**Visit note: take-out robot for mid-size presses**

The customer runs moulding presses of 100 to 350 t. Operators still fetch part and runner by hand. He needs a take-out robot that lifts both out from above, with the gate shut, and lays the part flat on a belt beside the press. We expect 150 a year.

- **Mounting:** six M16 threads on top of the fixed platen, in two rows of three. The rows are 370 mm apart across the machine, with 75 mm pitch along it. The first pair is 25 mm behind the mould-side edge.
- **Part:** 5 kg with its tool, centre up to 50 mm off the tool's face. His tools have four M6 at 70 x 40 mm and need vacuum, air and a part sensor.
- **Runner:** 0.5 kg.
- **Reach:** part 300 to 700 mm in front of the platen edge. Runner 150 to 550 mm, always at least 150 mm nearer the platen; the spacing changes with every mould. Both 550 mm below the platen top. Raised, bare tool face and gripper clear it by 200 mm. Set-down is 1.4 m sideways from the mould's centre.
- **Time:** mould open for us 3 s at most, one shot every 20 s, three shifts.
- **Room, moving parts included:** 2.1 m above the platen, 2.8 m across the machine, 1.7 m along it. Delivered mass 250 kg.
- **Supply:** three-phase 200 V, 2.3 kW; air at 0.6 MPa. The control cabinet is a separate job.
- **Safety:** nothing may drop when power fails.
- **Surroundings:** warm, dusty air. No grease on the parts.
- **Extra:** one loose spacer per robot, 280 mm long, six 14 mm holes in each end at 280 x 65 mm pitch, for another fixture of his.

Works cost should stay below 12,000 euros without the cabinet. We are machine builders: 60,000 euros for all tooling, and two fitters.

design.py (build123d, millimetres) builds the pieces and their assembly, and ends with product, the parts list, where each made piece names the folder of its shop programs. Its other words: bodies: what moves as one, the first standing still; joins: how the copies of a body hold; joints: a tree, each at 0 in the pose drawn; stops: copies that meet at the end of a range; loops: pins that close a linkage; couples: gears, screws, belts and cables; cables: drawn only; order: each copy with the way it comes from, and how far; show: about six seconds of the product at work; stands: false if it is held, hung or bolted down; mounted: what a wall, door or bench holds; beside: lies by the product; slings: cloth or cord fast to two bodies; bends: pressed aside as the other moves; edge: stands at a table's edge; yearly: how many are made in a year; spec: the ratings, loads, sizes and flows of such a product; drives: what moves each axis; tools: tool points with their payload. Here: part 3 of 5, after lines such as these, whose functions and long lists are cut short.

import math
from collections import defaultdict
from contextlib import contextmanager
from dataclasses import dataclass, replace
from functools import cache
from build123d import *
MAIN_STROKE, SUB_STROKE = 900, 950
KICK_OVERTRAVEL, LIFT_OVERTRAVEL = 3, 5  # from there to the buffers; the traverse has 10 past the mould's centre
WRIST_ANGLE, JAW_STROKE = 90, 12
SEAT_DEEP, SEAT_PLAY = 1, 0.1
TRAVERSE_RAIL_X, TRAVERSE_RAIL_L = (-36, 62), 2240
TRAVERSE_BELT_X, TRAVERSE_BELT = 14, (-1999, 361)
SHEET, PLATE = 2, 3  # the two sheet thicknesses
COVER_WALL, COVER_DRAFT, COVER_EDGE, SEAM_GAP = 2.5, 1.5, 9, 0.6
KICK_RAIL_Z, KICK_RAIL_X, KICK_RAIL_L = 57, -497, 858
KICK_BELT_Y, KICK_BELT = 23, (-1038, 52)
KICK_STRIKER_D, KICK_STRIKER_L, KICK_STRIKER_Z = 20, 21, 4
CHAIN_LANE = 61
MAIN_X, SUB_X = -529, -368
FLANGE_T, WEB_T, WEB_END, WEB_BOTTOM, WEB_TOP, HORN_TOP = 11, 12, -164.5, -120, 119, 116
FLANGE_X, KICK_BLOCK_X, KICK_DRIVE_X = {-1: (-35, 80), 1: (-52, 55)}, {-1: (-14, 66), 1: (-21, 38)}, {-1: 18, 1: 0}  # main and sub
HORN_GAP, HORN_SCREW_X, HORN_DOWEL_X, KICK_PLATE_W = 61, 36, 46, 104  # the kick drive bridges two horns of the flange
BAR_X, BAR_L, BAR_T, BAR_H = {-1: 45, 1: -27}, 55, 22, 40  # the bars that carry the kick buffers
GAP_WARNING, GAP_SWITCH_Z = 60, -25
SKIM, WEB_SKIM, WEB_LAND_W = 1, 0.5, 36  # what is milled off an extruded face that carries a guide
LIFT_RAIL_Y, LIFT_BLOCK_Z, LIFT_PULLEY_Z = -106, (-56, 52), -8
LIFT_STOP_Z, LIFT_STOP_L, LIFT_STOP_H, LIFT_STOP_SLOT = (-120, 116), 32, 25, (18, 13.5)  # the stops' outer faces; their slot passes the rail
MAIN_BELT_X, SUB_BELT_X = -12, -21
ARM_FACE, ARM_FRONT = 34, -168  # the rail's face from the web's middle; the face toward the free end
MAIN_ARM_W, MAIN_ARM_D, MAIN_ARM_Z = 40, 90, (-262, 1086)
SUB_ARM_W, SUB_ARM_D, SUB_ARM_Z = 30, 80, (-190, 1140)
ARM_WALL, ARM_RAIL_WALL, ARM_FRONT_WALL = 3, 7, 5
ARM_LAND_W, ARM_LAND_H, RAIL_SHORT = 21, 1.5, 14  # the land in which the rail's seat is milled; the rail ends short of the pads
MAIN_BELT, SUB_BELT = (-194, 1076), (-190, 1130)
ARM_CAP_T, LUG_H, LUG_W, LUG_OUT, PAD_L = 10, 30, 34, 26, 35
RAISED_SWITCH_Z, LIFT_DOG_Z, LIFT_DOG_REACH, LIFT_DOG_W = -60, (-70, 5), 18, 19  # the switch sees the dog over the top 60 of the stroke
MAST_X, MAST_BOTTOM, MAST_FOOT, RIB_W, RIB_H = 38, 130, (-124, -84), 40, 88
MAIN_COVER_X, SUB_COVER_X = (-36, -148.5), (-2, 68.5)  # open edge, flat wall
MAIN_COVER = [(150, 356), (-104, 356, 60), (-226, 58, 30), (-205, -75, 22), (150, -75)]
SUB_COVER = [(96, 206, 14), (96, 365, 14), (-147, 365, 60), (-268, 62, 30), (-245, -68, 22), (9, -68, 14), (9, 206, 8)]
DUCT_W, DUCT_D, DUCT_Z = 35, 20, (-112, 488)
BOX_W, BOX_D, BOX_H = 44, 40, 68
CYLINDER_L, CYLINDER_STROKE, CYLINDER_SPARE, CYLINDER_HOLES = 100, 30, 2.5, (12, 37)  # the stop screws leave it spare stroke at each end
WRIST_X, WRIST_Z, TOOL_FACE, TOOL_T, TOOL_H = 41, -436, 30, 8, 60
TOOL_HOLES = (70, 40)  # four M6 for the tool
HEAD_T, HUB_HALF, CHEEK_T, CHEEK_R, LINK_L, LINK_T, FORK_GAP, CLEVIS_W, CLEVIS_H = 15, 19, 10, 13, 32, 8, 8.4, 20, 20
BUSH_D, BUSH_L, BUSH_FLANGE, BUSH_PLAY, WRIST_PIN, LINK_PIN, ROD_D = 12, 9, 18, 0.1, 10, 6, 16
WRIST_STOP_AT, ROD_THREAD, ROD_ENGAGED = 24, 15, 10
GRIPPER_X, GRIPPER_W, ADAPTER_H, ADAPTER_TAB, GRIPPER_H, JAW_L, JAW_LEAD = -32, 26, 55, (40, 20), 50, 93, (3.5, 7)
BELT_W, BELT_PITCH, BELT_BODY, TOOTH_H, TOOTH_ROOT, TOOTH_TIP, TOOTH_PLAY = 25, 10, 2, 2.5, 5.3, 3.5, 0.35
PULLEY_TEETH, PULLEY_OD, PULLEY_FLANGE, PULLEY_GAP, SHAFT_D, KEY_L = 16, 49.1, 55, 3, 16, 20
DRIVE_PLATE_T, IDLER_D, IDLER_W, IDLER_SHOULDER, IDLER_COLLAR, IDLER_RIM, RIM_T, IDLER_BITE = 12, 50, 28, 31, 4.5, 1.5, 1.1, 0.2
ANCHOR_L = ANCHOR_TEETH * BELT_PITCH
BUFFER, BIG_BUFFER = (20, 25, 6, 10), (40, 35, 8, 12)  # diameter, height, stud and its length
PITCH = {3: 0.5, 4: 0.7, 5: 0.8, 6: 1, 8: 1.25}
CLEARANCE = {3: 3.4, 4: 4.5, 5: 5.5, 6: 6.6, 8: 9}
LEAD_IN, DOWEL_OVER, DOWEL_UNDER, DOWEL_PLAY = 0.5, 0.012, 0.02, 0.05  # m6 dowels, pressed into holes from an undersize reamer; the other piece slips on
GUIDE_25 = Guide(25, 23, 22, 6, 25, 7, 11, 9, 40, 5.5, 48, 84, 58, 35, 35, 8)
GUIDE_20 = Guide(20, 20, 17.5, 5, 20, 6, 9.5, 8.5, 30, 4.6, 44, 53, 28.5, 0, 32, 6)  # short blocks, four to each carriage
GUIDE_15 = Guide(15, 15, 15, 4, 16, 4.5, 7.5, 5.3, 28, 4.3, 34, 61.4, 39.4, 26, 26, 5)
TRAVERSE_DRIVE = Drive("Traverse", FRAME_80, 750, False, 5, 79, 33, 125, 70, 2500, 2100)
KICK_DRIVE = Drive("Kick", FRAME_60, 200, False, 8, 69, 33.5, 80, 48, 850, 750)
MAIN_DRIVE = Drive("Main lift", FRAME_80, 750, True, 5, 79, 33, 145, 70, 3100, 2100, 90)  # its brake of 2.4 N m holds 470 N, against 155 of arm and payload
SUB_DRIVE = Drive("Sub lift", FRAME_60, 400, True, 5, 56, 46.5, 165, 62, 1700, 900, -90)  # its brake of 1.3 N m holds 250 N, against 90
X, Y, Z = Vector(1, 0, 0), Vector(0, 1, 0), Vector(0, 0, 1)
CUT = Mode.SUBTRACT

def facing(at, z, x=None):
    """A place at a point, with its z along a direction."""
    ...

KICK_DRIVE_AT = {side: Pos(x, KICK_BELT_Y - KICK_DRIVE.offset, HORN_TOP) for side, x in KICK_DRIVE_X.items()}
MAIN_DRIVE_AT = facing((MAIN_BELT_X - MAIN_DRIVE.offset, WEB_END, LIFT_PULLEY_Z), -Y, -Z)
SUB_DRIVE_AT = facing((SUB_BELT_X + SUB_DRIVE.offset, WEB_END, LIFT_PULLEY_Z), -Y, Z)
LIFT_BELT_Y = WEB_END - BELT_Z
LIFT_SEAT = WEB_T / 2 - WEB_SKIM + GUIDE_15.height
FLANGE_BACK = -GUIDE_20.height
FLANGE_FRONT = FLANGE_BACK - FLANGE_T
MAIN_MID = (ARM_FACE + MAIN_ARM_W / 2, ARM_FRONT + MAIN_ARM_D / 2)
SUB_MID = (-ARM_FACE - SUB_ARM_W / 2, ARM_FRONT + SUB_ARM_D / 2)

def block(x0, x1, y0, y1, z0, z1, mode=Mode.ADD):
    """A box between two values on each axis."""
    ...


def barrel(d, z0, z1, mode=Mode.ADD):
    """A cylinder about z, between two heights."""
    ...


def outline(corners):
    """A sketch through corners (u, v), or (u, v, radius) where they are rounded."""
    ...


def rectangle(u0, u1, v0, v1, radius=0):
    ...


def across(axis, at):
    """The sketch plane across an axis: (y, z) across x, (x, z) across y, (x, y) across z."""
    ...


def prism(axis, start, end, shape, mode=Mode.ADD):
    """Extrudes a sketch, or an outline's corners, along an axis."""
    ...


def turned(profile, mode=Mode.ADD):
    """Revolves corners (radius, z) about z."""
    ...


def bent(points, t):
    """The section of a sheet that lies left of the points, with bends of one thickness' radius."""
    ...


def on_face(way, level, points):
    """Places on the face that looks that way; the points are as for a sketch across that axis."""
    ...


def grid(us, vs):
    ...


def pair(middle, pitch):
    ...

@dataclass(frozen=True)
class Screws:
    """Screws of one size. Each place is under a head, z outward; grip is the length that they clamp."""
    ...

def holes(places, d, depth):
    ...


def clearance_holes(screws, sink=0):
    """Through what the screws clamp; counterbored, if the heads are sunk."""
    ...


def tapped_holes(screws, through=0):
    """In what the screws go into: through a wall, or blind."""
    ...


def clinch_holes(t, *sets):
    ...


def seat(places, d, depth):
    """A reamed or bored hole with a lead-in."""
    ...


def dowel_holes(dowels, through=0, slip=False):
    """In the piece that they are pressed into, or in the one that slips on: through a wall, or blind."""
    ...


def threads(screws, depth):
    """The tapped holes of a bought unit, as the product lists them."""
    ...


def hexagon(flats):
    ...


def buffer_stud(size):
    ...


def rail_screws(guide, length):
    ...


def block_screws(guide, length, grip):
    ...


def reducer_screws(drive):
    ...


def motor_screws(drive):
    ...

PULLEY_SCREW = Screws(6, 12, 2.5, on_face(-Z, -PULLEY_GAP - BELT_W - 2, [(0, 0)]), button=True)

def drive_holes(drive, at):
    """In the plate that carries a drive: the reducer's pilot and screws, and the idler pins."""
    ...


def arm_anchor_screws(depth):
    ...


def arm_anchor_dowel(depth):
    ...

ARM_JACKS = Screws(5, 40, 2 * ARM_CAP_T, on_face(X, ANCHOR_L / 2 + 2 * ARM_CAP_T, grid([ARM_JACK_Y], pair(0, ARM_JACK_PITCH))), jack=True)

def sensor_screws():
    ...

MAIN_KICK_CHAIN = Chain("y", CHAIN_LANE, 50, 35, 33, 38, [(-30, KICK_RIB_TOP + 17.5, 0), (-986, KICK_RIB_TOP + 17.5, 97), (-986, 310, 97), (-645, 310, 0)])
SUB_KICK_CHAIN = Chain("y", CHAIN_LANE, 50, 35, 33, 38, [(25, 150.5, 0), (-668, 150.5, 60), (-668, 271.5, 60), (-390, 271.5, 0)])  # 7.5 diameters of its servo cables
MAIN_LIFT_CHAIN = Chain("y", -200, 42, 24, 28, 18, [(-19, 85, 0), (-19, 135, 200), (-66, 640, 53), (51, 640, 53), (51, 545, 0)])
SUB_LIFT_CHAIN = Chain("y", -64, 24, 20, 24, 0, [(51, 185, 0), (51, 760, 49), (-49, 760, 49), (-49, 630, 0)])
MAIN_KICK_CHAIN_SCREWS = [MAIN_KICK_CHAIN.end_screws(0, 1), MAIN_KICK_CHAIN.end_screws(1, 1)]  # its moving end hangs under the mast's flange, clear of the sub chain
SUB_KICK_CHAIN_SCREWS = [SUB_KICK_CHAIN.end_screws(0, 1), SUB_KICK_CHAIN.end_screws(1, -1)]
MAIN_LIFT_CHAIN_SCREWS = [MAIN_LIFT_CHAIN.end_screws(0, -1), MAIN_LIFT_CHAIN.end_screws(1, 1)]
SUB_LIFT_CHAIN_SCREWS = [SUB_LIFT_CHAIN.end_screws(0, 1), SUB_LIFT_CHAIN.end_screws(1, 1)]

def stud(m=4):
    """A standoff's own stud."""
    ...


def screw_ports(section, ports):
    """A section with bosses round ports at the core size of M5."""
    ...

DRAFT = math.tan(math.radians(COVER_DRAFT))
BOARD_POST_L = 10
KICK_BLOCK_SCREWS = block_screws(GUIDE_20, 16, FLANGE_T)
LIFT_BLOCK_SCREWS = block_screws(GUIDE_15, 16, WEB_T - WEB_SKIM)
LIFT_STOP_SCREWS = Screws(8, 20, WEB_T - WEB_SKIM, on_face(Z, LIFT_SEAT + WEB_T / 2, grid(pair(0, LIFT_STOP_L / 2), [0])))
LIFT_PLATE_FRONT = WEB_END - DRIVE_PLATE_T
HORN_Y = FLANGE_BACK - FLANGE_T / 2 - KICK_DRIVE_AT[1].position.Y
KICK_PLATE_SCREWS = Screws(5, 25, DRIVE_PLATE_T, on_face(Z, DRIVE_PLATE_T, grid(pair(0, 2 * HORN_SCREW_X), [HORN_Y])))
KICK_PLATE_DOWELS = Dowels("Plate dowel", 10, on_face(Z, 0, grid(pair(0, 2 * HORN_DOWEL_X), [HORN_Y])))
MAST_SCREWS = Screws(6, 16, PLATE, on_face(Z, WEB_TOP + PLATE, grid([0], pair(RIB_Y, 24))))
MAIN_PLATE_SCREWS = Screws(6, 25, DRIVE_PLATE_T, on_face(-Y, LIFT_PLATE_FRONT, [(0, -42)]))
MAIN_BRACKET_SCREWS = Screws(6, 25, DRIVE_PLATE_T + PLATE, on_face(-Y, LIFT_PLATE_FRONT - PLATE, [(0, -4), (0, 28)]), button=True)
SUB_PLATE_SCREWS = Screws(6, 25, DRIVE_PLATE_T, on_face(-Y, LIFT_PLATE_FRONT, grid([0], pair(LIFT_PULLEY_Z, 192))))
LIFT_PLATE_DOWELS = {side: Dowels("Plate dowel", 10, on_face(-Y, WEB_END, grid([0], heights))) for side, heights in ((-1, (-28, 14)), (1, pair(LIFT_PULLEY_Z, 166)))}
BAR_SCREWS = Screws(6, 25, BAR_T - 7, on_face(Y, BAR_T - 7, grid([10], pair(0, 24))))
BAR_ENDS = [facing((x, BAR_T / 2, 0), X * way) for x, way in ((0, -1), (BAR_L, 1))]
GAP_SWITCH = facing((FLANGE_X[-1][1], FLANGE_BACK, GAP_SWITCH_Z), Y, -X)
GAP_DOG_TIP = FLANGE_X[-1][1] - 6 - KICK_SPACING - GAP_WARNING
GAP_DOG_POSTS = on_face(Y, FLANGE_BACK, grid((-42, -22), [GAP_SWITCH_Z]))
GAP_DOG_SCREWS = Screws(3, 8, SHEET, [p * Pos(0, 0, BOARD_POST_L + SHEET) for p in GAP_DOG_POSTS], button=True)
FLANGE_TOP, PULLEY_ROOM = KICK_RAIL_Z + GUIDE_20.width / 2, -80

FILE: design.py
WEB_LAND = rectangle(*pair(LIFT_RAIL_Y, WEB_LAND_W), WEB_BOTTOM - 20, WEB_TOP + 20)
WEB_WINDOWS = {-1: [rectangle(WEB_END - 20, MAST_FOOT[0], *z, 7) for z in ((WEB_BOTTOM - 20, -60), (45, WEB_TOP + 20))],  # for the tongues of the main arm's anchors
               1: [rectangle(WEB_END - 20, -127, *pair(LIFT_PULLEY_Z, 150), 7)]}  # for the sub lift's idlers
WEB_POST, LEAD_HOLE, LEAD_HOLE_D = (-64, 60), (-72, 20), 18
MAST_POSTS = {-1: [(-60, 325), (-150, 165)], 1: [(-30, 205), (-150, 200)]}
CHEEK_POSTS = on_face(-X, MAST_X, [(LIFT_BELT_Y, z) for z in (148, 180)])
COVER_CHEEK_SCREWS = Screws(4, 10, PLATE, [p * Pos(0, 0, MAST_X - SUB_COVER_X[0] + PLATE) for p in CHEEK_POSTS], button=True)
MAIN_BEAM_NOTCH = [(-32, -110), (185, -110), (185, 390), (120, 390), (120, 334, 3), (-21, 334, 12), (-21, 36, 12), (-32, 22, 12)]
MAIN_MOTOR_NOTCH, MOTOR_NOTCH_DEEP = rectangle(-232, -193, -54, 50, 10.5), 100
SUB_NOTCHES = [[(50, -100), (50, 138), (-22, 138, 11), (-22, 44, 4), (-144, 44, 11), (-144, -30, 4), (-185, -42, 11), (-185, -100)],  # for beam and carriage
               rectangle(*pair(SUB_LIFT_CHAIN.lane, 30), 226, 400, 11), rectangle(-300, -240, -42, 44, 11)]  # for the lift's chain and motor
COVER_X = {-1: MAIN_COVER_X, 1: SUB_COVER_X}


def kick_blocks(side):
    return [facing((x, 0, z), -Y, X) for x, z in grid(KICK_BLOCK_X[side], pair(0, 2 * KICK_RAIL_Z))]


def on_arm_face(side, z):
    """On the rail's seat: x up, z out of the arm."""
    return facing((-side * LIFT_SEAT, LIFT_RAIL_Y, z), X * side, Z)


def buffer_bar(side):
    return Pos(BAR_X[side], FLANGE_BACK, KICK_STRIKER_Z)


def lift_stops(side):
    return [on_arm_face(side, z - way * LIFT_STOP_L / 2) for z, way in zip(LIFT_STOP_Z, (-1, 1))]


def arm_back(side):
    return ARM_FRONT + (MAIN_ARM_D if side < 0 else SUB_ARM_D)


def raised_switch(side):
    return facing((-side * WEB_T / 2, arm_back(side) + 11, RAISED_SWITCH_Z), X * -side, Z)


def web_post(side):
    return on_face(X * side, side * WEB_T / 2, [WEB_POST])


def lead_hole(side):
    return on_face(X * side, side * WEB_T / 2, [LEAD_HOLE])


def mast_posts(side):
    return on_face(X * side, side * (MAST_X + PLATE), MAST_POSTS[side])


def mast_nuts(side):
    chain = MAIN_KICK_CHAIN_SCREWS[1].seen_from(Pos(MAIN_X, 0, 0)) if side < 0 else SUB_KICK_CHAIN_SCREWS[1].seen_from(Pos(SUB_X, 0, 0))
    return [chain, stud(5).at(*mast_posts(side)), *([SUB_LIFT_CHAIN_SCREWS[0], stud().at(*CHEEK_POSTS)] if side > 0 else [])]


def cover_screws(side):
    return Screws(5, 10, COVER_WALL, on_face(X * side, COVER_X[side][1], [WEB_POST, *MAST_POSTS[side]]), button=True)


@cache
def carriage_section():
    """One extrusion for both carriages, with stock on the flange's back and the web's edge."""
    left, right, half = FLANGE_X[1][0], FLANGE_X[-1][1], WEB_T / 2
    back, front = FLANGE_BACK + SKIM, WEB_END - SKIM
    return outline([(left, back), (right, back), (right, FLANGE_FRONT, 1), (half, FLANGE_FRONT, 3), (half, front), (-half, front), (-half, FLANGE_FRONT, 3), (left, FLANGE_FRONT, 1)])


def flange_offcut(side):
    edge = FLANGE_X[side][side > 0]
    return rectangle(edge, edge + side * 40, WEB_BOTTOM - 20, WEB_TOP + 20)


def pulley_notch(side):
    return rectangle(*pair(KICK_DRIVE_X[side], HORN_GAP), FLANGE_TOP, WEB_TOP + 20, 8.5)


def make_kick_carriage(side):
    with BuildPart() as carriage:
        prism("z", WEB_BOTTOM, WEB_TOP, carriage_section())
        prism("y", WEB_END, FLANGE_BACK, rectangle(-100, 100, WEB_BOTTOM, WEB_TOP), Mode.INTERSECT)
        prism("y", FLANGE_FRONT, FLANGE_BACK, flange_offcut(side), CUT)
        block(-100, 100, PULLEY_ROOM, 0, HORN_TOP, WEB_TOP, CUT)
        prism("y", PULLEY_ROOM, FLANGE_BACK, pulley_notch(side), CUT)
        prism("x", -side * (WEB_T / 2 - WEB_SKIM), -side * WEB_T, WEB_LAND, CUT)
        for window in WEB_WINDOWS[side]:
            prism("x", -WEB_T, WEB_T, window, CUT)
        holes(lead_hole(side), LEAD_HOLE_D, WEB_T)  # for the raised switch's lead
        for screws in (KICK_BLOCK_SCREWS.at(*kick_blocks(side)), LIFT_BLOCK_SCREWS.at(*[on_arm_face(side, z) for z in LIFT_BLOCK_Z]), LIFT_STOP_SCREWS.at(*lift_stops(side))):
            clearance_holes(screws)
        for screws in (sensor_screws().at(raised_switch(side)), stud(5).at(*web_post(side))):
            tapped_holes(screws, through=WEB_T)
        for screws in (BAR_SCREWS.at(buffer_bar(side)), sensor_screws().at(GAP_SWITCH) if side < 0 else stud(3).at(*GAP_DOG_POSTS)):
            tapped_holes(screws, through=FLANGE_T)
        for screws in (KICK_PLATE_SCREWS.at(KICK_DRIVE_AT[side]), MAST_SCREWS, *((MAIN_PLATE_SCREWS, MAIN_BRACKET_SCREWS) if side < 0 else (SUB_PLATE_SCREWS,))):
            tapped_holes(screws)
        for dowels in (KICK_PLATE_DOWELS.at(KICK_DRIVE_AT[side]), LIFT_PLATE_DOWELS[side]):
            dowel_holes(dowels)
    return carriage.part


@cache
def make_buffer_bar():
    """Behind a carriage's flange, with a buffer on either end."""
    with BuildPart() as bar:
        block(0, BAR_L, 0, BAR_T, *pair(0, BAR_H))
        clearance_holes(BAR_SCREWS, sink=BAR_T)
        tapped_holes(buffer_stud(BUFFER).at(*BAR_ENDS))
    return bar.part


def make_gap_dog():
    """Reaches from the sub carriage behind the main one, past its gap switch."""
    with BuildPart() as dog:
        face = FLANGE_BACK + BOARD_POST_L
        prism("y", face, face + SHEET, rectangle(GAP_DOG_TIP, -14, *pair(GAP_SWITCH_Z, 12), 2))
        clearance_holes(GAP_DOG_SCREWS)
    return dog.part


@cache
def make_lift_stop():
    """Astride the rail, above and below the guide blocks; the arm's pads meet it."""
    web, (slot_w, slot_deep) = GUIDE_15.height, LIFT_STOP_SLOT
    with BuildPart() as stop:
        block(*pair(0, LIFT_STOP_L), *pair(0, LUG_W), web - LIFT_STOP_H, web)
        block(*pair(0, LIFT_STOP_L), *pair(0, slot_w), 0, web - LIFT_STOP_H + slot_deep, CUT)
        tapped_holes(LIFT_STOP_SCREWS, through=LIFT_STOP_H - slot_deep)
    return stop.part


@cache
def make_kick_drive_plate():
    flange, far = KICK_DRIVE.frame.flange / 2, KICK_DRIVE.idlers[0][1] + 13
    half = [(KICK_PLATE_W / 2, far, 8), (KICK_PLATE_W / 2, HORN_Y - 7.5, 3), (flange + 1, HORN_Y - 7.5, 6.5), (flange + 1, -flange, 4)]
    with BuildPart() as plate:
        prism("z", 0, DRIVE_PLATE_T, half + [(-x, y, r) for x, y, r in half[::-1]])
        drive_holes(KICK_DRIVE, Pos())
        clearance_holes(KICK_PLATE_SCREWS)
        dowel_holes(KICK_PLATE_DOWELS, through=DRIVE_PLATE_T, slip=True)
    return plate.part


def make_main_lift_plate():
    with BuildPart() as plate:
        prism("y", LIFT_PLATE_FRONT, WEB_END, rectangle(MAIN_DRIVE_AT.position.X - 42, 8, *pair(LIFT_PULLEY_Z, 96), 6))
        drive_holes(MAIN_DRIVE, MAIN_DRIVE_AT)
        clearance_holes(MAIN_PLATE_SCREWS)
        clearance_holes(MAIN_BRACKET_SCREWS)
        dowel_holes(LIFT_PLATE_DOWELS[-1], through=DRIVE_PLATE_T, slip=True)
    return plate.part


def make_sub_lift_plate():
    half = [(-8, 104, 4), (9, 104, 4), (24, 36, 12), (SUB_DRIVE_AT.position.X + 30, 32, 3)]
    with BuildPart() as plate:
        prism("y", LIFT_PLATE_FRONT, WEB_END, [(x, LIFT_PULLEY_Z + z, r) for x, z, r in half] + [(x, LIFT_PULLEY_Z - z, r) for x, z, r in half[::-1]])
        drive_holes(SUB_DRIVE, SUB_DRIVE_AT)
        clearance_holes(SUB_PLATE_SCREWS)
        dowel_holes(LIFT_PLATE_DOWELS[1], through=DRIVE_PLATE_T, slip=True)
    return plate.part

def make_mast(side):
    """Stands on the carriage's web; carries the kick chain's moving end and the cover."""
    chain, x = (MAIN_KICK_CHAIN, MAIN_X) if side < 0 else (SUB_KICK_CHAIN, SUB_X)
    shelf = chain.path[-1][1] - side * chain.height / 2
    tip = chain.path[-1][0] - x - 22
    inner, outer, low = side * MAST_X, side * (MAST_X + PLATE), MAST_BOTTOM + 8
    near, far = pair(CHAIN_LANE, chain.width + 4)
    heel = [(MAST_FOOT[0], low), (MAST_FOOT[0], MAST_BOTTOM), (MAST_FOOT[1], MAST_BOTTOM), (MAST_FOOT[1], low)]
    if side < 0:  # also the cover's inner wall
        wall = [(-200, MAST_BOTTOM - 24, 3), (-140, MAST_BOTTOM - 24, 3), (-140, low, 3), *heel, (28, low, 3), (28, shelf + 8, 2), (far, shelf + 8), (far, 351, 3), (-101, 351, 55)]
        foot = [(outer, MAST_BOTTOM + 1), (outer, WEB_TOP), (WEB_T / 2, WEB_TOP)]
        flange = [(tip, shelf), (inner, shelf), (inner, shelf + 9)]
    else:
        wall = [(-170, low, 3), *heel, (0, low, 3), (0, shelf - 18, 3), (far, shelf - 18, 2), (far, shelf - 8), (near - 4, shelf - 8), (near - 4, shelf + 6, 3), (-46, shelf + 6, 3), (-46, 214, 3), (-170, 214, 3)]
        foot = [(-WEB_T / 2, WEB_TOP), (outer, WEB_TOP), (outer, MAST_BOTTOM + 1)]
        flange = [(outer, shelf - 9), (outer, shelf), (tip, shelf)]
    with BuildPart() as mast:
        prism("x", inner, outer, wall)
        prism("y", *MAST_FOOT, bent(foot, PLATE))
        prism("y", near, far, bent(flange, PLATE))
        clearance_holes(MAST_SCREWS)
        clinch_holes(PLATE, *mast_nuts(side))
    return mast.part


@cache
def make_mast_rib():
    """Welded between a mast's wall and its foot."""
    with BuildPart() as rib:
        prism("y", *pair(0, PLATE), [(0, 5), (5, 0), (RIB_W, 0), (RIB_W, 3), (5, RIB_H), (0, RIB_H)])
    return rib.part


@cache
def cover_outline(side, inset):
    with BuildSketch() as sketch:
        add(outline(MAIN_COVER if side < 0 else SUB_COVER))
        if inset:
            offset(amount=-inset, kind=Kind.INTERSECTION)
    return sketch.sketch


@cache
def cover_body(side, wall=0, past=0):
    """A kick cover's outside, or its inside if wall is given; past its open edge for the tool."""
    edge, flat = COVER_X[side]
    with BuildPart() as body:
        loft([across("x", x) * cover_outline(side, wall + DRAFT * side * (x - edge)) for x in (edge - side * past, flat - side * wall)], ruled=True)
        fillet([e for e in body.faces().sort_by(Axis.X)[0 if side < 0 else -1].edges() if e.center().Y < 140], COVER_EDGE - wall)
    return body.part


def make_main_cover():
    edge, flat = MAIN_COVER_X
    with BuildPart() as cover:
        add(cover_body(-1))
        add(cover_body(-1, COVER_WALL, 2), mode=CUT)
        prism("x", flat - 1, edge, MAIN_BEAM_NOTCH, CUT)
        prism("x", edge - MOTOR_NOTCH_DEEP, edge, MAIN_MOTOR_NOTCH, CUT)
        clearance_holes(cover_screws(-1))
    return cover.part


def make_sub_cover():
    edge, flat = SUB_COVER_X
    with BuildPart() as cover:
        add(cover_body(1))
        add(cover_body(1, COVER_WALL, 2), mode=CUT)
        block(edge, edge + SEAM_GAP, -300, 150, -100, 400, CUT)
        for notch in SUB_NOTCHES:
            prism("x", edge, flat + 1, notch, CUT)
        clearance_holes(cover_screws(1))
    return cover.part


def make_sub_cover_cheek():
    """Shuts the sub cover on the arm's side."""
    edge = SUB_COVER_X[0]
    with BuildPart() as cheek:
        prism("x", edge - PLATE, edge, cover_outline(1, 0))
        prism("x", edge - PLATE, edge, [(-185, -100), (-185, 112, 4), (-136, 135, 4), (-88, 135, 4), (-88, 400), (150, 400), (150, -100)], CUT)
        clearance_holes(COVER_CHEEK_SCREWS)
    return cheek.part


def make_main_chain_foot():
    """Holds the main lift chain's fixed end."""
    x = MAIN_LIFT_CHAIN.path[0][0] + MAIN_LIFT_CHAIN.height / 2
    front = MAIN_LIFT_CHAIN.lane - MAIN_LIFT_CHAIN.width / 2
    with BuildPart() as foot:
        prism("z", 50, 110, bent([(30, LIFT_PLATE_FRONT), (x, LIFT_PLATE_FRONT), (x, front)], PLATE))
        prism("y", LIFT_PLATE_FRONT - PLATE, LIFT_PLATE_FRONT, [(-9, -14, 3), (9, -14, 3), (30, 30, 6), (30, 50), (0, 50), (0, 44), (-9, 44, 3)])
        clearance_holes(Screws(6, 0, PLATE, MAIN_BRACKET_SCREWS.places))
        clinch_holes(PLATE, MAIN_LIFT_CHAIN_SCREWS[0])
    return foot.part

# ---------------------------------------------------------------- arms

ARM_SIZE = {-1: (MAIN_ARM_W, MAIN_ARM_D, MAIN_ARM_Z), 1: (SUB_ARM_W, SUB_ARM_D, SUB_ARM_Z)}
ARM_BELT = {-1: (MAIN_BELT_X, MAIN_BELT), 1: (SUB_BELT_X, SUB_BELT)}
ARM_STROKE = {-1: MAIN_STROKE, 1: SUB_STROKE}
ARM_PORTS = {-1: grid(*[pair(middle, 2 * half) for middle, half in zip(MAIN_MID, CYLINDER_HOLES)]), 1: grid([SUB_MID[0]], pair(SUB_MID[1], 62))}
LUG_SCREWS = Screws(6, 25, 18, on_face(Z, 18, grid(pair(0, LUG_H / 2), [0])))
LIFT_PAD_SCREWS = Screws(4, 30, 25, on_face(-X, LUG_H / 2 - 25, grid(pair(0, 23), [(LUG_OUT + 1) / 2])))
DUCT_FRONT, DUCT_WINDOW = ARM_FRONT - DUCT_D, rectangle(*pair(MAIN_MID[0], 20), -98, -54, 4)
DUCT_SCREWS = Screws(4, 6, SHEET, on_face(-Y, ARM_FRONT - SHEET, [(MAIN_MID[0], z) for z in (-76, DUCT_Z[1] - 14)]), button=True)
BOX_BOTTOM, BOX_FLOOR, BOX_WALL = DUCT_Z[0] - BOX_H, 20, 2.5
BOX_SCREWS = Screws(4, 40, 33, on_face(-Y, ARM_FRONT - 33, grid([MAIN_MID[0]], pair(BOX_BOTTOM + BOX_FLOOR / 2, 10))))
BOX_PORTS = [(MAIN_MID[0] + x, ARM_FRONT - y) for x, y in ((-8.5, 11), (10, 19), (10, 30), (-10, 29))]  # vacuum, the wrist's two, the tool's chuck
BOX_FITTINGS, BOX_INLETS = on_face(-Z, BOX_BOTTOM, BOX_PORTS), on_face(Z, BOX_BOTTOM + BOX_FLOOR, BOX_PORTS)
REED_X = pair(MAIN_MID[0], 24)
LEAD_BUSH, LEAD_BUSH_D = facing((MAIN_MID[0] + 10, ARM_FRONT - 7, BOX_BOTTOM), -Z), 8.5
PART_SOCKET = facing((MAIN_MID[0] - BOX_W / 2, ARM_FRONT - 29, DUCT_Z[0] - 15), -X)  # for the part sensor of the tool
MAIN_HANGER_SCREWS = Screws(4, 8, PLATE, on_face(-Y, ARM_FRONT - PLATE, [(50, z) for z in (503, 528)]), button=True)
SUB_BACK = arm_back(1)
SUB_HANGER_SCREWS = Screws(4, 8, PLATE, on_face(Y, SUB_BACK + PLATE, [(-52, z) for z in (596, 616)]), button=True)
FOOT_BRACKET = (-122, -25, -228, -142)  # its edges in y and z
FOOT_BRACKET_SCREWS = Screws(4, 10, PLATE, on_face(X, PLATE - ARM_FACE, [(-114, z) for z in (-200, -214)]), button=True)
FOOT_FITTINGS = on_face(Z, FOOT_BRACKET[2] + PLATE, [(-16, y) for y in (-70, -45)])
CLIPS = [facing((SUB_MID[0], SUB_BACK, z), Y, Z) for z in (400, 160, -80)]
CLIP_SCREW = Screws(4, 8, 3, [Pos(-11, 0, 3)], button=True)
FITTING, VACUUM_FITTING = Screws(5, 4, 0, [Pos()]), Screws(8, 7, 0, [Pos()])
FITTING_L, VACUUM_FITTING_L = 16.5, 21


def lift_range(side):
    return (-LIFT_OVERTRAVEL, ARM_STROKE[side] + LIFT_OVERTRAVEL)


def pad_faces(side):
    return [z + end for z, end in zip(LIFT_STOP_Z, lift_range(side))]


def lift_rail(side):
    """Its place and length."""
    low, high = pad_faces(side)
    return on_arm_face(side, (low + high) / 2), high - low - 2 * RAIL_SHORT


def arm_lugs(side):
    """Their x points to the carriage."""
    return [on_arm_face(side, z + way * (PAD_L + LUG_H / 2)) * Rot(0, 0, 90 + 90 * way) for z, way in zip(pad_faces(side), (-1, 1))]


def land_cuts(side):
    """The rail's seat, and the ends, where the whole land is taken down for the lugs."""
    (low, high), (bottom, top) = pad_faces(side), ARM_SIZE[side][2]
    ends = [rectangle(*pair(LIFT_RAIL_Y, ARM_LAND_W + 14), *z) for z in ((bottom - 20, low + 4), (high - 4, top + 20))]
    return [rectangle(*pair(LIFT_RAIL_Y, GUIDE_15.rail_w + SEAT_PLAY), bottom - 20, top + 20), *ends]


def lift_dog(side):
    """On the arm's back, at the rail's face: x across the arm."""
    return facing((-side * ARM_FACE, arm_back(side), sum(LIFT_DOG_Z) / 2), Y, X * -side)


def lift_dog_screws(side):
    return Screws(4, 6, SHEET, on_face(Z, SHEET, grid([ARM_SIZE[side][0] / 2], pair(0, 50))), button=True)


def anchor_depth(side):
    return ARM_FACE + side * ARM_BELT[side][0]


def arm_anchors(side):
    x, (low, high) = ARM_BELT[side]
    return [facing((x, LIFT_BELT_Y, z), Y * -side, Z) for z in (low + ANCHOR_L / 2, high - ANCHOR_L / 2)]


def arm_cap_screws(side):
    return Screws(5, 25, ARM_CAP_T, on_face(Z, ARM_SIZE[side][2][1] + ARM_CAP_T, ARM_PORTS[side]), button=True)


@cache
def arm_section(side):
    width, depth, _ = ARM_SIZE[side]
    x = lambda inward: -side * (ARM_FACE + inward)
    back = ARM_FRONT + depth
    with BuildSketch() as section:
        add(outline(rectangle(x(0), x(width), ARM_FRONT, back, 2)))
        add(outline(rectangle(x(ARM_RAIL_WALL), x(width - ARM_WALL), ARM_FRONT + ARM_FRONT_WALL, back - ARM_FRONT_WALL, 2)), mode=CUT)
        add(outline(rectangle(x(-ARM_LAND_H), x(0), *pair(LIFT_RAIL_Y, ARM_LAND_W))))
        with Locations((x(0), ARM_FRONT + 4.5), *grid([x(width)], [ARM_FRONT + 4.5, back - 10]), *grid([x(7), x(width - 7)], [ARM_FRONT, back])):
            Circle(1, mode=CUT)  # marker grooves
    return screw_ports(section.sketch, ARM_PORTS[side])


def make_arm(side):
    (rail_at, rail_l), anchor, depth = lift_rail(side), arm_anchors(side)[0], anchor_depth(side)
    with BuildPart() as arm:
        prism("z", *ARM_SIZE[side][2], arm_section(side))
        for cut in land_cuts(side):
            prism("x", 0, -side * LIFT_SEAT, cut, CUT)
        for screws in (rail_screws(GUIDE_15, rail_l).at(rail_at), LUG_SCREWS.at(*arm_lugs(side))):
            tapped_holes(screws, through=ARM_RAIL_WALL + ARM_FACE - LIFT_SEAT)
        tapped_holes(arm_anchor_screws(depth).at(anchor), through=ARM_RAIL_WALL)
        dowel_holes(arm_anchor_dowel(depth).at(anchor), through=ARM_RAIL_WALL)
        for screws in (lift_dog_screws(side).at(lift_dog(side)), *((DUCT_SCREWS, MAIN_HANGER_SCREWS, BOX_SCREWS) if side < 0 else (SUB_HANGER_SCREWS, CLIP_SCREW.at(*CLIPS)))):
            tapped_holes(screws, through=ARM_FRONT_WALL if side < 0 else 16)
        for screws in (arm_cap_screws(side), CYLINDER_SCREWS if side < 0 else ADAPTER_SCREWS):
            tapped_holes(screws, through=18)
    return arm.part


@cache
def make_arm_lug():
    """Beyond the rail's end; it backs the pad."""
    with BuildPart() as lug:
        block(*pair(0, LUG_H), *pair(0, LUG_W), 0, LUG_OUT)
        clearance_holes(LUG_SCREWS, sink=LUG_OUT)
        clearance_holes(LIFT_PAD_SCREWS, sink=LUG_H)
    return lug.part


@cache
def make_lift_pad():
    """Urethane, bonded to a tapped steel plate."""
    with BuildPart() as pad:
        prism("x", LUG_H / 2, LUG_H / 2 + PAD_L, rectangle(*pair(0, LUG_W), 1, LUG_OUT, 2))
        tapped_holes(LIFT_PAD_SCREWS, through=6)
    return pad.part


@cache
def make_lift_dog():
    """Passes the raised switch; its slots set the gap."""
    length, (main, sub) = LIFT_DOG_Z[1] - LIFT_DOG_Z[0], (lift_dog_screws(side).places for side in (-1, 1))
    with BuildSketch() as slotted:
        with Locations(*[(a.position + b.position) / 2 - Z * SHEET for a, b in zip(main, sub)]):
            SlotCenterToCenter((MAIN_ARM_W - SUB_ARM_W) / 2 + 2, CLEARANCE[4])
    with BuildPart() as dog:
        prism("y", *pair(0, length), bent([(-LIFT_DOG_REACH, LIFT_DOG_W), (-LIFT_DOG_REACH, 0), (SUB_ARM_W - 3, 0)], SHEET))
        prism("z", 0, SHEET, slotted.sketch, CUT)
    return dog.part


def make_arm_cap(side):
    """Reaches over the belt's tensioner."""
    width, depth, (_, top) = ARM_SIZE[side]
    face, far, belt, back = -side * ARM_FACE, -side * (ARM_FACE + width), ARM_BELT[side][0], ARM_FRONT + depth
    with BuildPart() as cap:
        prism("z", top, top + ARM_CAP_T, [(far, ARM_FRONT, 2), (far, back, 2), (face, back, 2), (belt, LIFT_BELT_Y + 15, 4), (belt, ARM_FRONT, 4)])
        clearance_holes(arm_cap_screws(side))
        holes(ARM_JACKS.at(arm_anchors(side)[1]).places, CLEARANCE[5], ARM_CAP_T)
    return cap.part


def make_duct():
    """Leads the tool's hoses down the main arm."""
    with BuildPart() as duct:
        block(*pair(MAIN_MID[0], DUCT_W), DUCT_FRONT, ARM_FRONT, *DUCT_Z)
        block(*pair(MAIN_MID[0], DUCT_W - 2 * SHEET), DUCT_FRONT + SHEET, ARM_FRONT - SHEET, *DUCT_Z, CUT)
        prism("y", DUCT_FRONT, DUCT_FRONT + SHEET, DUCT_WINDOW, CUT)
        clearance_holes(DUCT_SCREWS)
        holes([DUCT_SCREWS.places[1] * Pos(0, 0, DUCT_D - SHEET)], 8.5, SHEET)  # for the screw and its key
    return duct.part


def make_hose_box():
    """Under the duct; the tool's hoses are plugged in below it."""
    with BuildPart() as box:
        block(*pair(MAIN_MID[0], BOX_W), ARM_FRONT - BOX_D, ARM_FRONT, BOX_BOTTOM, DUCT_Z[0])
        prism("y", ARM_FRONT - BOX_D + BOX_WALL, ARM_FRONT, rectangle(*pair(MAIN_MID[0], BOX_W - 2 * BOX_WALL), BOX_BOTTOM + BOX_FLOOR, DUCT_Z[0] - BOX_WALL, 4.2), CUT)
        prism("y", DUCT_FRONT + SHEET, ARM_FRONT, rectangle(*pair(MAIN_MID[0], DUCT_W - 2 * SHEET), DUCT_Z[0] - 20, DUCT_Z[0] + 20), CUT)
        clearance_holes(BOX_SCREWS, sink=BOX_D)
        holes([LEAD_BUSH], LEAD_BUSH_D, BOX_FLOOR + 5)  # for the reed switches' leads
        holes([PART_SOCKET], 8.5, BOX_WALL)
        for screws in (VACUUM_FITTING.at(BOX_FITTINGS[0]), FITTING.at(*BOX_FITTINGS[1:])):
            tapped_holes(screws, through=BOX_FLOOR + 5)
    return box.part


def make_main_chain_hanger():
    """Holds the main lift chain's moving end."""
    x, end = MAIN_LIFT_CHAIN.path[-1][0] + MAIN_LIFT_CHAIN.height / 2 + PLATE, MAIN_LIFT_CHAIN.path[-1][1]
    with BuildPart() as hanger:
        prism("z", DUCT_Z[1] + 4, end + 26, bent([(x, MAIN_LIFT_CHAIN.lane - MAIN_LIFT_CHAIN.width / 2), (x, ARM_FRONT), (40, ARM_FRONT)], PLATE))
        clearance_holes(MAIN_HANGER_SCREWS)
        clinch_holes(PLATE, MAIN_LIFT_CHAIN_SCREWS[1])
    return hanger.part


def make_sub_chain_hanger():
    x, end = SUB_LIFT_CHAIN.path[-1][0] + SUB_LIFT_CHAIN.height / 2 + PLATE, SUB_LIFT_CHAIN.path[-1][1]
    with BuildPart() as hanger:
        prism("z", end - 44, end + 25, bent([(-62, SUB_BACK), (x, SUB_BACK), (x, SUB_LIFT_CHAIN.lane + SUB_LIFT_CHAIN.width / 2)], PLATE))
        clearance_holes(SUB_HANGER_SCREWS)
        clinch_holes(PLATE, SUB_LIFT_CHAIN_SCREWS[1])
    return hanger.part


def make_fitting_bracket():
    """Carries the sub arm's spare air outlets."""
    near, far, bottom, top = FOOT_BRACKET
    with BuildPart() as bracket:
        prism("y", near, far, bent([(-ARM_FACE, top), (-ARM_FACE, bottom), (-4, bottom)], PLATE))
        prism("x", -ARM_FACE, 0, rectangle(near - 10, SUB_BACK + 2, SUB_ARM_Z[0] - 3, top + 10, 3), CUT)  # round the lug
        clearance_holes(FOOT_BRACKET_SCREWS)
        holes(FOOT_FITTINGS, 8.5, PLATE)
    return bracket.part


@cache
def make_hose_clip():
    with BuildPart() as clip:
        prism("x", -5, 5, rectangle(-9, 9, 0, 20, 2))
        prism("x", -5, 5, rectangle(-7, 7, 4, 18, 1), CUT)
        block(-16, -5, -5, 5, 0, 3)
        clearance_holes(CLIP_SCREW)
    return clip.part


@cache
def make_fitting():
    """Push-in, M5 with a gasket, for a tube of 4."""
    with BuildPart() as fitting:
        prism("z", 0.8, 4, hexagon(8))
        turned([(1.25, -4), (2.1, -4), (2.5, -3.6), (2.5, 0), (3.3, 0), (3.3, 0.8), (3.9, 0.8), (3.9, 14), (3, 14), (3, 15), (4, 15), (4, 16.5), (2.1, 16.5), (2.1, 3), (1.25, 3)])
        barrel(2.5, -4, 4, CUT)
    return fitting.part


@cache
def make_vacuum_fitting():
    """Push-in, M8 with a gasket, for a tube of 8."""
    with BuildPart() as fitting:
        prism("z", 1, 7, hexagon(14))
        turned([(2.75, -7), (3.4, -7), (4, -6.4), (4, 0), (6, 0), (6, 1), (6.9, 1), (6.9, 18), (5.5, 18), (5.5, 19.5), (7, 19.5), (7, VACUUM_FITTING_L), (4.1, VACUUM_FITTING_L), (4.1, 4), (2.75, 4)])
        barrel(5.5, -7, 7, CUT)
        barrel(8.2, 4, 7, CUT)
    return fitting.part


def make_part_socket():
    """M8, A-coded, mounted from the front."""
    with BuildPart() as socket:
        prism("z", 0, 3, hexagon(11))
        barrel(8, -9, 0)
        barrel(9.6, 3, 9)
        barrel(7, 4, 9, CUT)
    return socket.part


@cache
def make_union():
    """Push-in at both ends, for a tube of 4; its body is threaded M8 x 0.75."""
    with BuildPart() as union:
        prism("z", 0, 4, hexagon(11))
        turned([(0, 16.5), (4, 16.5), (4, 15), (3, 15), (3, 14), (3.9, 14), (4, 4), (4, -11), (3, -11), (3, -12), (3.5, -12), (3.5, -13.5), (0, -13.5)])
        barrel(4.2, 3, 16.5, CUT)
        barrel(4.2, -13.5, -1, CUT)
        barrel(2.5, -1, 3, CUT)
    return union.part


@cache
def make_elbow():
    """Push-in, M5, swivelling; the tube leaves along +x."""
    with BuildPart() as elbow:
        prism("z", 0, 4, hexagon(8))
        barrel(5, -4, 0)
        barrel(9, 4, 16)
        with Locations(facing((0, 0, 11), X)):
            barrel(8.6, 0, 18)
            barrel(4.2, 0, 18, CUT)
        barrel(2.5, -4, 11, CUT)
    return elbow.part


# ---------------------------------------------------------------- wrist: the cylinder's rod pulls a link, which turns the hub down by a quarter
# Its 9.5 N m hold the tool plate on its stop screws with 5 kg whose centre is 50 off the face, at up to 14 m/s2 of lift; with 100, at up to 4.8.

CYLINDER_BOTTOM = MAIN_ARM_Z[0] - CYLINDER_L
HEAD_BOTTOM = CYLINDER_BOTTOM - HEAD_T
CRANK = (WRIST_X + CYLINDER_STROKE / 2, WRIST_Z - CYLINDER_STROKE / 2)
CLEVIS_Z = CRANK[1] + math.sqrt(LINK_L**2 - (CRANK[0] - MAIN_MID[0]) ** 2)
CHEEK_IN = HUB_HALF + BUSH_PLAY + 1
PIVOT = facing((WRIST_X, MAIN_MID[1], WRIST_Z), -Y, X)
CRANK_PIN, CLEVIS_PIN = facing((CRANK[0], MAIN_MID[1], CRANK[1]), -Y, X), facing((MAIN_MID[0], MAIN_MID[1], CLEVIS_Z), -Y, X)
LINK_AT = facing(CRANK_PIN.position, -Y, (CLEVIS_PIN.position - CRANK_PIN.position).normalized())
CHEEKS = [PIVOT * Pos(0, 0, z) for z in pair(0, 2 * CHEEK_IN + CHEEK_T)]
BUSHES = [PIVOT * Rot(turn, 0, 0) * Pos(0, 0, CHEEK_IN) for turn in (0, 180)]
CYLINDER_SCREWS = Screws(5, 120, CYLINDER_L + 7, on_face(-Z, CYLINDER_BOTTOM - 7, ARM_PORTS[-1]))
CHEEK_SCREWS = Screws(5, 20, 9, on_face(Y, HEAD_BOTTOM - WRIST_Z + 9, [(x, 0) for x in (-3, 23)]))
TOOL_PLATE_SCREWS = Screws(5, 10, 2.5, on_face(-X, TOOL_T - TOOL_FACE - 2.5, grid((-14, 5), pair(0, 24))))
ELBOWS = [facing((MAIN_MID[0], ARM_FRONT, z), -Y, way) for z, way in ((CYLINDER_BOTTOM + 24, (X + Z).normalized()), (MAIN_ARM_Z[0] - 10, Z))]
REED_SWITCHES = [facing((x, ARM_FRONT, CYLINDER_BOTTOM + z), -Y, Z) for x, z in zip(REED_X, (40, 70))]
REED_SCREW = Screws(3, 8, 4, [Pos(-8, 0, 4)], button=True)
FORK_ROOT, CLEVIS_ROOT = -2, 8
STOP_GAP = TOOL_FACE - TOOL_T - CHEEK_R
WRIST_STOPS = Screws(5, 16, STOP_GAP - 5, [facing((-CHEEK_R - STOP_GAP + 5, WRIST_STOP_AT, 0), -X), facing((WRIST_STOP_AT, -CHEEK_R - STOP_GAP + 5, 0), -Y)])  # their heads set the tool's two angles
ROD_END = CLEVIS_Z + CLEVIS_H - ROD_ENGAGED
PISTON_Z, PISTON_T = CYLINDER_BOTTOM + 30, 22


def piston_outline(play=0):
    return rectangle(*pair(MAIN_MID[0], 24 + play), *pair(MAIN_MID[1], 58 + play), 11.5)


def make_wrist_cylinder():
    """A flat cylinder with an oval piston, which keeps its rod from turning."""
    with BuildPart() as cylinder:
        prism("z", CYLINDER_BOTTOM, MAIN_ARM_Z[0], rectangle(*pair(MAIN_MID[0], MAIN_ARM_W), *pair(MAIN_MID[1], MAIN_ARM_D), 2))
        prism("z", PISTON_Z - CYLINDER_SPARE, PISTON_Z + PISTON_T + CYLINDER_STROKE + CYLINDER_SPARE, piston_outline(0.1), CUT)
        holes(on_face(-Z, CYLINDER_BOTTOM, [MAIN_MID]), ROD_D + 0.1, PISTON_Z - CYLINDER_BOTTOM)
        clearance_holes(CYLINDER_SCREWS)
        tapped_holes(FITTING.at(*ELBOWS), through=6)
        tapped_holes(REED_SCREW.at(*REED_SWITCHES), through=5)
    return cylinder.part


def make_wrist_rod():
    with BuildPart() as rod:
        prism("z", PISTON_Z, PISTON_Z + PISTON_T, piston_outline())
        with Locations(MAIN_MID):
            barrel(ROD_D, ROD_END + ROD_THREAD, PISTON_Z)
            barrel(8, ROD_END, PISTON_Z)
    return rod.part


@cache
def make_reed_switch():
    with BuildPart() as switch:
        prism("z", 0, 4, rectangle(-13, 13, -4, 4, 1))
        clearance_holes(REED_SCREW)
    return switch.part


def make_wrist_head():
    with BuildPart() as head:
        prism("z", HEAD_BOTTOM, CYLINDER_BOTTOM, rectangle(WRIST_X - CHEEK_R, ARM_FACE + MAIN_ARM_W, *pair(MAIN_MID[1], MAIN_ARM_D), 2))
        prism("z", HEAD_BOTTOM, CYLINDER_BOTTOM, rectangle(*pair(MAIN_MID[0], 22), *pair(MAIN_MID[1], CLEVIS_W + 6), 5), CUT)  # the clevis rises into it
        clearance_holes(CYLINDER_SCREWS, sink=HEAD_T)
        clearance_holes(CHEEK_SCREWS.at(*CHEEKS), sink=HEAD_T)
    return head.part


def make_wrist_cheek():
    """About the pivot, with y up."""
    top, back = HEAD_BOTTOM - WRIST_Z, ARM_FACE + MAIN_ARM_W - WRIST_X
    with BuildPart() as cheek:
        prism("z", *pair(0, CHEEK_T), [(-CHEEK_R, top), (-CHEEK_R, -CHEEK_R, CHEEK_R - 1), (back, -CHEEK_R, 3), (back, top)])
        seat([Pos(0, 0, CHEEK_T / 2), Rot(180, 0, 0) * Pos(0, 0, CHEEK_T / 2)], BUSH_D, CHEEK_T)
        holes([Pos(MAIN_MID[0] - WRIST_X, CLEVIS_Z - WRIST_Z, CHEEK_T / 2)], LINK_PIN + 1, CHEEK_T)  # the clevis pin is pressed in through it
        tapped_holes(CHEEK_SCREWS)
        tapped_holes(WRIST_STOPS)
    return cheek.part


@cache
def make_bush():
    """z = 0 is under its flange."""
    with BuildPart() as bush:
        turned([(WRIST_PIN / 2 + 0.03, -1), (BUSH_FLANGE / 2, -1), (BUSH_FLANGE / 2, 0), (BUSH_D / 2 + 0.015, 0), (BUSH_D / 2 + 0.015, BUSH_L - 1.4), (BUSH_D / 2 - 0.3, BUSH_L - 1), (WRIST_PIN / 2 + 0.03, BUSH_L - 1)])
    return bush.part


def make_wrist_hub():
    """About the pivot, with y up; the link works in its fork."""
    face, crank = TOOL_T - TOOL_FACE, CYLINDER_STROKE / 2
    with BuildPart() as hub:
        prism("z", -HUB_HALF, HUB_HALF, [(face, 11), (11, 11, 10), (11, -3, 6), (crank + 7, -10, 6), (crank + 7, -crank - 7, 7), (face, -crank - 7)])
        block(FORK_ROOT, 30, -30, 30, *pair(0, FORK_GAP), CUT)
        seat([Pos(0, 0, HUB_HALF)], WRIST_PIN - DOWEL_UNDER, 2 * HUB_HALF)
        seat([Pos(crank, -crank, HUB_HALF)], LINK_PIN - DOWEL_UNDER, 2 * HUB_HALF)
        tapped_holes(TOOL_PLATE_SCREWS)
    return hub.part


def make_tool_plate():
    with BuildPart() as plate:
        prism("x", -TOOL_FACE, TOOL_T - TOOL_FACE, rectangle(*pair(0, TOOL_H), *pair(0, MAIN_ARM_D), 3))
        clearance_holes(TOOL_PLATE_SCREWS, sink=TOOL_T)
        holes(on_face(-X, -TOOL_FACE, grid(pair(0, TOOL_HOLES[1]), pair(0, TOOL_HOLES[0]))), 6, TOOL_T)
    return plate.part


def make_wrist_link():
    with BuildPart() as link:
        with BuildSketch(Plane.XY.offset(-LINK_T / 2)):
            with Locations((LINK_L / 2, 0)):
                SlotCenterToCenter(LINK_L, 12)
        extrude(amount=LINK_T)
        seat([Pos(x, 0, LINK_T / 2) for x in (0, LINK_L)], LINK_PIN + 0.05, LINK_T)
    return link.part


def make_clevis():
    """About its pin, with y up."""
    with BuildPart() as clevis:
        prism("z", *pair(0, CLEVIS_W), [(-7, CLEVIS_H), (-7, -7, 6), (7, -7, 6), (7, CLEVIS_H)])
        block(-7, 7, -7, CLEVIS_ROOT, *pair(0, FORK_GAP), CUT)
        seat([Pos(0, 0, CLEVIS_W / 2)], LINK_PIN - DOWEL_UNDER, CLEVIS_W)
        holes([facing((0, CLEVIS_H, 0), Y)], 8, CLEVIS_H - CLEVIS_ROOT)
    return clevis.part


# ---------------------------------------------------------------- runner gripper; its datum is on top of the air gripper

GRIPPER_AT = Pos(GRIPPER_X, MAIN_MID[1], SUB_ARM_Z[0] - ADAPTER_H)  # on the main arm's line, the mould's centre
FINGERS = [GRIPPER_AT * Rot(0, 0, turn) for turn in (0, 180)]
FINGER_OUT, RACK_Z, PINION_D = JAW_STROKE + 12, (-30, -20), 6
ADAPTER_SCREWS = Screws(5, 40, 28, on_face(-Z, SUB_ARM_Z[0] - 28, ARM_PORTS[1]))
GRIPPER_SCREWS = Screws(4, 20, 13.5, on_face(-X, -GRIPPER_W / 2 - 13.5, grid(pair(0, 26), [-10])))
GRIPPER_SWITCH = facing((-GRIPPER_W / 2, 0, -38), -X, Y)  # on when the jaws shut on nothing
JAW_SCREWS = Screws(3, 10, 4, on_face(Y, FINGER_OUT + 4, [(0, -GRIPPER_H - z) for z in (5, 12)]))
GRIPPER_ELBOWS = [GRIPPER_AT * facing((GRIPPER_W / 2, 0, z), X, Y) for z in (-8, -40)]


def make_gripper_adapter():
    """The gripper butts under it, and is screwed to its tab."""
    bottom, (tab_w, tab_h) = SUB_ARM_Z[0] - ADAPTER_H, ADAPTER_TAB
    with BuildPart() as adapter:
        prism("z", bottom, SUB_ARM_Z[0], rectangle(*pair(SUB_MID[0], SUB_ARM_W), *pair(SUB_MID[1], SUB_ARM_D)))
        block(-ARM_FACE - SUB_ARM_W, GRIPPER_X - GRIPPER_W / 2, *pair(MAIN_MID[1], tab_w), bottom - tab_h, bottom)
        clearance_holes(ADAPTER_SCREWS, sink=ADAPTER_H)
        clearance_holes(GRIPPER_SCREWS.at(GRIPPER_AT), sink=SUB_ARM_W)
        tapped_holes(FOOT_BRACKET_SCREWS)
    return adapter.part


def make_gripper_body():
    with BuildPart() as body:
        prism("z", -GRIPPER_H, 0, rectangle(*pair(0, GRIPPER_W), *pair(0, 2 * FINGER_OUT + 10), 2))
        block(*pair(0, 21.1), -FINGER_OUT, FINGER_OUT, RACK_Z[0] - 0.05, RACK_Z[1] + 0.05, CUT)
        block(*pair(0, 12.1), *pair(0, 2 * FINGER_OUT + 1), -GRIPPER_H, RACK_Z[0], CUT)
        barrel(3.05, RACK_Z[1], RACK_Z[1] + 6.05, CUT)
        tapped_holes(GRIPPER_SCREWS, through=10)
        tapped_holes(REED_SCREW.at(GRIPPER_SWITCH), through=5)
        tapped_holes(FITTING.at(*GRIPPER_ELBOWS).seen_from(GRIPPER_AT), through=6)
    return body.part


@cache
def make_gripper_finger():
    """With its piston, which is also its rack."""
    with BuildPart() as finger:
        block(PINION_D / 2 + 0.05, 10.5, JAW_STROKE - FINGER_OUT, FINGER_OUT, *RACK_Z)
        block(PINION_D / 2 + 0.05, 6, FINGER_OUT - 8, FINGER_OUT, RACK_Z[0] - 1, RACK_Z[0])
        block(-6, 6, FINGER_OUT - 8, FINGER_OUT, -GRIPPER_H - 16, RACK_Z[0] - 1)
        tapped_holes(JAW_SCREWS, through=8)
    return finger.part


def make_gripper_pinion():
    with BuildPart() as pinion:
        barrel(PINION_D, *RACK_Z)
        barrel(3, RACK_Z[1], RACK_Z[1] + 6)
    return pinion.part


@cache
def make_jaw():
    top, tip, back = -GRIPPER_H - 0.5, -GRIPPER_H - JAW_L, FINGER_OUT + 4
    with BuildPart() as jaw:
        prism("x", -6, 6, [(FINGER_OUT, top), (back, top), (back, top - 32, 10), (JAW_STROKE + 8, top - 52, 10), (JAW_STROKE + 5, tip), (JAW_STROKE + JAW_LEAD[0], tip), (JAW_STROKE, tip + JAW_LEAD[1]), (JAW_STROKE, top - 44, 6), (FINGER_OUT, top - 22, 6)])
        holes(on_face(X, 6, [(JAW_STROKE - 2, tip + z) for z in (11, 18, 25)]), 6, 12)  # flutes that bite the runner
        clearance_holes(JAW_SCREWS)
    return jaw.part

# ---------------------------------------------------------------- the pieces, their places and the order of assembly

PIECES, PLACES, BODIES, JOINS, STEPS = {}, defaultdict(list), defaultdict(list), [], [[]]
PAINT, ANODISED, ZINC, WHITE, BLACK = "#c9ccd2 paint", "aluminium", "zinc steel", "#e8e9f2 plastic", "black plastic"
ALUMINIUM, EXTRUDED, STEEL, SHEET_STEEL = "aluminium 6061-T6", "aluminium 6063-T6", "mild steel S235", "steel DC01"


def made(material, finish, *names):
    for name in names:
        PIECES[name] = {"folder": name.lower().replace(" ", "_"), "material": material, "finish": finish}


def bought(name, sold_as, material, finish, grams=None, **words):
    PIECES[name] = {"bought": sold_as, "material": material, "finish": finish, **({"grams": round(grams, 1)} if grams else {}), **words}
    return name


def stud_thread(m, start, end):
    return [{"male": True, "d": m, "pitch": PITCH[m], "from": list(start), "to": list(end)}]


def copies(name, places, body):
    """Gives a piece more copies on a body, and returns their names."""
    names = [f"{name}-{len(PLACES[name]) + k + 1}" for k in range(len(places))]
    PLACES[name] += places
    BODIES[body] += names
    return names


def put(names, way=Z, travel=100, **words):
    STEPS[-1].append({"put": list(names), **(words or {"from": [round(v, 6) for v in way], "travel": travel})})
    return names


def fit(name, places, body, way=Z, travel=100, **words):
    return put(copies(name, places, body), way, travel, **words)


def out_of(place):
    return Plane(place).z_dir


def screw_in(screws, body, name=None, **words):
    """Screws, or other things that go in along their own axis; those that point one way make one step."""
    if not name:
        name, sold_as = screws.names
        PIECES[name] = {"bought": sold_as}
    ways = defaultdict(list)
    for place in screws.places:
        ways[tuple(round(v, 6) + 0 for v in out_of(place))].append(place)
    return [copy for way, places in ways.items() for copy in fit(name, places, body, way, screws.length + 40, **words)]


def join(kind, first, *others):
    JOINS.extend([first, other, kind] for other in others)


@contextmanager
def aside(group, way=Z, travel=100, **words):
    """What is fitted within it is built on the bench, and then put on as one."""
    STEPS.append([])
    yield
    steps = STEPS.pop()
    STEPS[-1].append({"group": group, "steps": steps})
    put([f"@{group}"], way, travel, **words)


made(STEEL, PAINT, "Base plate", "Stand side", "Stand belly", "Stand back", "Stand top", "Gusset", "Spacer web", "Spacer rib", "Spacer plate")
made(EXTRUDED, PAINT, "Traverse beam")
made(EXTRUDED, ANODISED, "Kick beam", "Kick bracket", "Main carriage", "Sub carriage", "Main arm", "Sub arm", "Duct")
made(ALUMINIUM, ANODISED, "Carriage plate", "Block pad", "Cleat", "Zone post", "Kick drive plate", "Main lift plate", "Sub lift plate", "Traverse anchor", "Traverse tensioner", "Traverse clamp", "Tension block",
     "Kick anchor", "Kick tensioner", "Kick clamp", "Kick tension block", "Buffer bar", "Main anchor", "Sub anchor", "Main tensioner", "Sub tensioner", "Lift clamp", "Main arm cap", "Sub arm cap", "Hose box",
     "Wrist head", "Wrist cheek", "Wrist hub", "Tool plate", "Clevis", "Wide idler")
made(ALUMINIUM, "black anodised", "Gripper adapter")
made("alloy steel 42CrMo4", "blackened steel", "Wide idler pin")
made("steel C45", "blackened steel", "Wide idler spacer", "Kick striker", "Lift stop", "Arm lug")
made("steel C45", "nickel", "Jaw")
made("phosphor bronze", "bronze", "Wrist link")
made(STEEL, "black paint", "Regulator bracket")
made(STEEL, PAINT, "Chain shelf", "Deck", "Chain post", "Switch panel", "Main mast", "Sub mast", "Mast rib", "Main chain foot", "Main chain hanger", "Sub chain hanger")
made(SHEET_STEEL, ZINC, "Zone dog", "Gap dog", "Lift dog", "Fitting bracket")
made("ABS", WHITE, "Front hood", "Rear hood", "Main cover", "Sub cover", "Sub cover cheek", "Seam tab", "Free end cap", "Root end cap", "Kick cap")
made("FR4", "green plastic", "Junction board")

GUIDES = {"Traverse": (GUIDE_25, TRAVERSE_RAIL_L, 3.2, 510, 26.5), "Kick": (GUIDE_20, KICK_RAIL_L, 2.21, 180, 12.4),  # guide, length, kg a metre, a block's grams and kN
          "Main lift": (GUIDE_15, lift_rail(-1)[1], 1.45, 180, 11.4), "Sub lift": (GUIDE_15, lift_rail(1)[1], 1.45, 180, 11.4)}
for axis, (guide, length, per_metre, grams, rating) in GUIDES.items():
    sold_as = f"profile rail and carriage {guide.size}, {'standard' if guide.along else 'short block'}, {length} long, {rating} kN"
    bought(f"{axis} rail", sold_as, "bearing steel 100Cr6", "bright steel", per_metre * length)
    bought(f"{axis} guide block", sold_as, "bearing steel 100Cr6", "bright steel", grams, threads=threads(block_screws(guide, 0, 0), guide.deep))

BELTS = {"Traverse": (TRAVERSE_DRIVE, TRAVERSE_BELT, "#cfc9a6 plastic"), "Kick": (KICK_DRIVE, KICK_BELT, "black rubber"), "Main lift": (MAIN_DRIVE, MAIN_BELT, "#ddd9bf plastic"), "Sub lift": (SUB_DRIVE, SUB_BELT, "#ddd9bf plastic")}

for axis, (drive, (start, end), colour) in BELTS.items():
    frame, per_mm = drive.frame, 0.0045 * BELT_W
    sold_as = f"open-ended timing belt T10, {BELT_W} wide, polyurethane with high-flex steel cords, for a run of {end - start}"
    bought(f"{axis} belt", sold_as, "polyurethane rubber", colour, per_mm * (end - start))
    bought(f"{axis} belt loop", sold_as, "polyurethane rubber", colour, per_mm * 220)
    sold_as = f"AC servo motor 200 V {drive.watts} W, 3000 rpm rated and 5000 at most, flange {frame.flange}, absolute encoder, thermal protector" + (", holding brake 24 V" if drive.brake else "")
    bought(f"{axis} motor", sold_as, "aluminium A380", "black paint", 0.8 * drive.motor_grams)
    bought(f"{axis} rotor", sold_as, "steel C45", "bright steel", 0.2 * drive.motor_grams)
    sold_as = f"planetary reducer {drive.ratio}:1, flange {frame.flange}, keyed shaft {SHAFT_D}"
    bought(f"{axis} reducer", sold_as, "aluminium A380", "black paint", 0.6 * drive.reducer_grams, threads=threads(reducer_screws(drive), 10) + threads(motor_screws(drive), 10))
    bought(f"{axis} reducer output", sold_as, "alloy steel 42CrMo4", "bright steel", 0.3 * drive.reducer_grams, threads=threads(PULLEY_SCREW, 12))
    bought(f"{axis} reducer input", sold_as, "alloy steel 42CrMo4", "bright steel", 0.1 * drive.reducer_grams)
bought("Wide pulley", f"timing pulley T10, {PULLEY_TEETH} teeth, for a belt of {BELT_W}, flanged, bore {SHAFT_D} with keyway", ALUMINIUM, ANODISED)
bought("Wide key", f"shaft key 5 x 5 x {KEY_L}, round ends, C45", "steel C45", "bright steel")
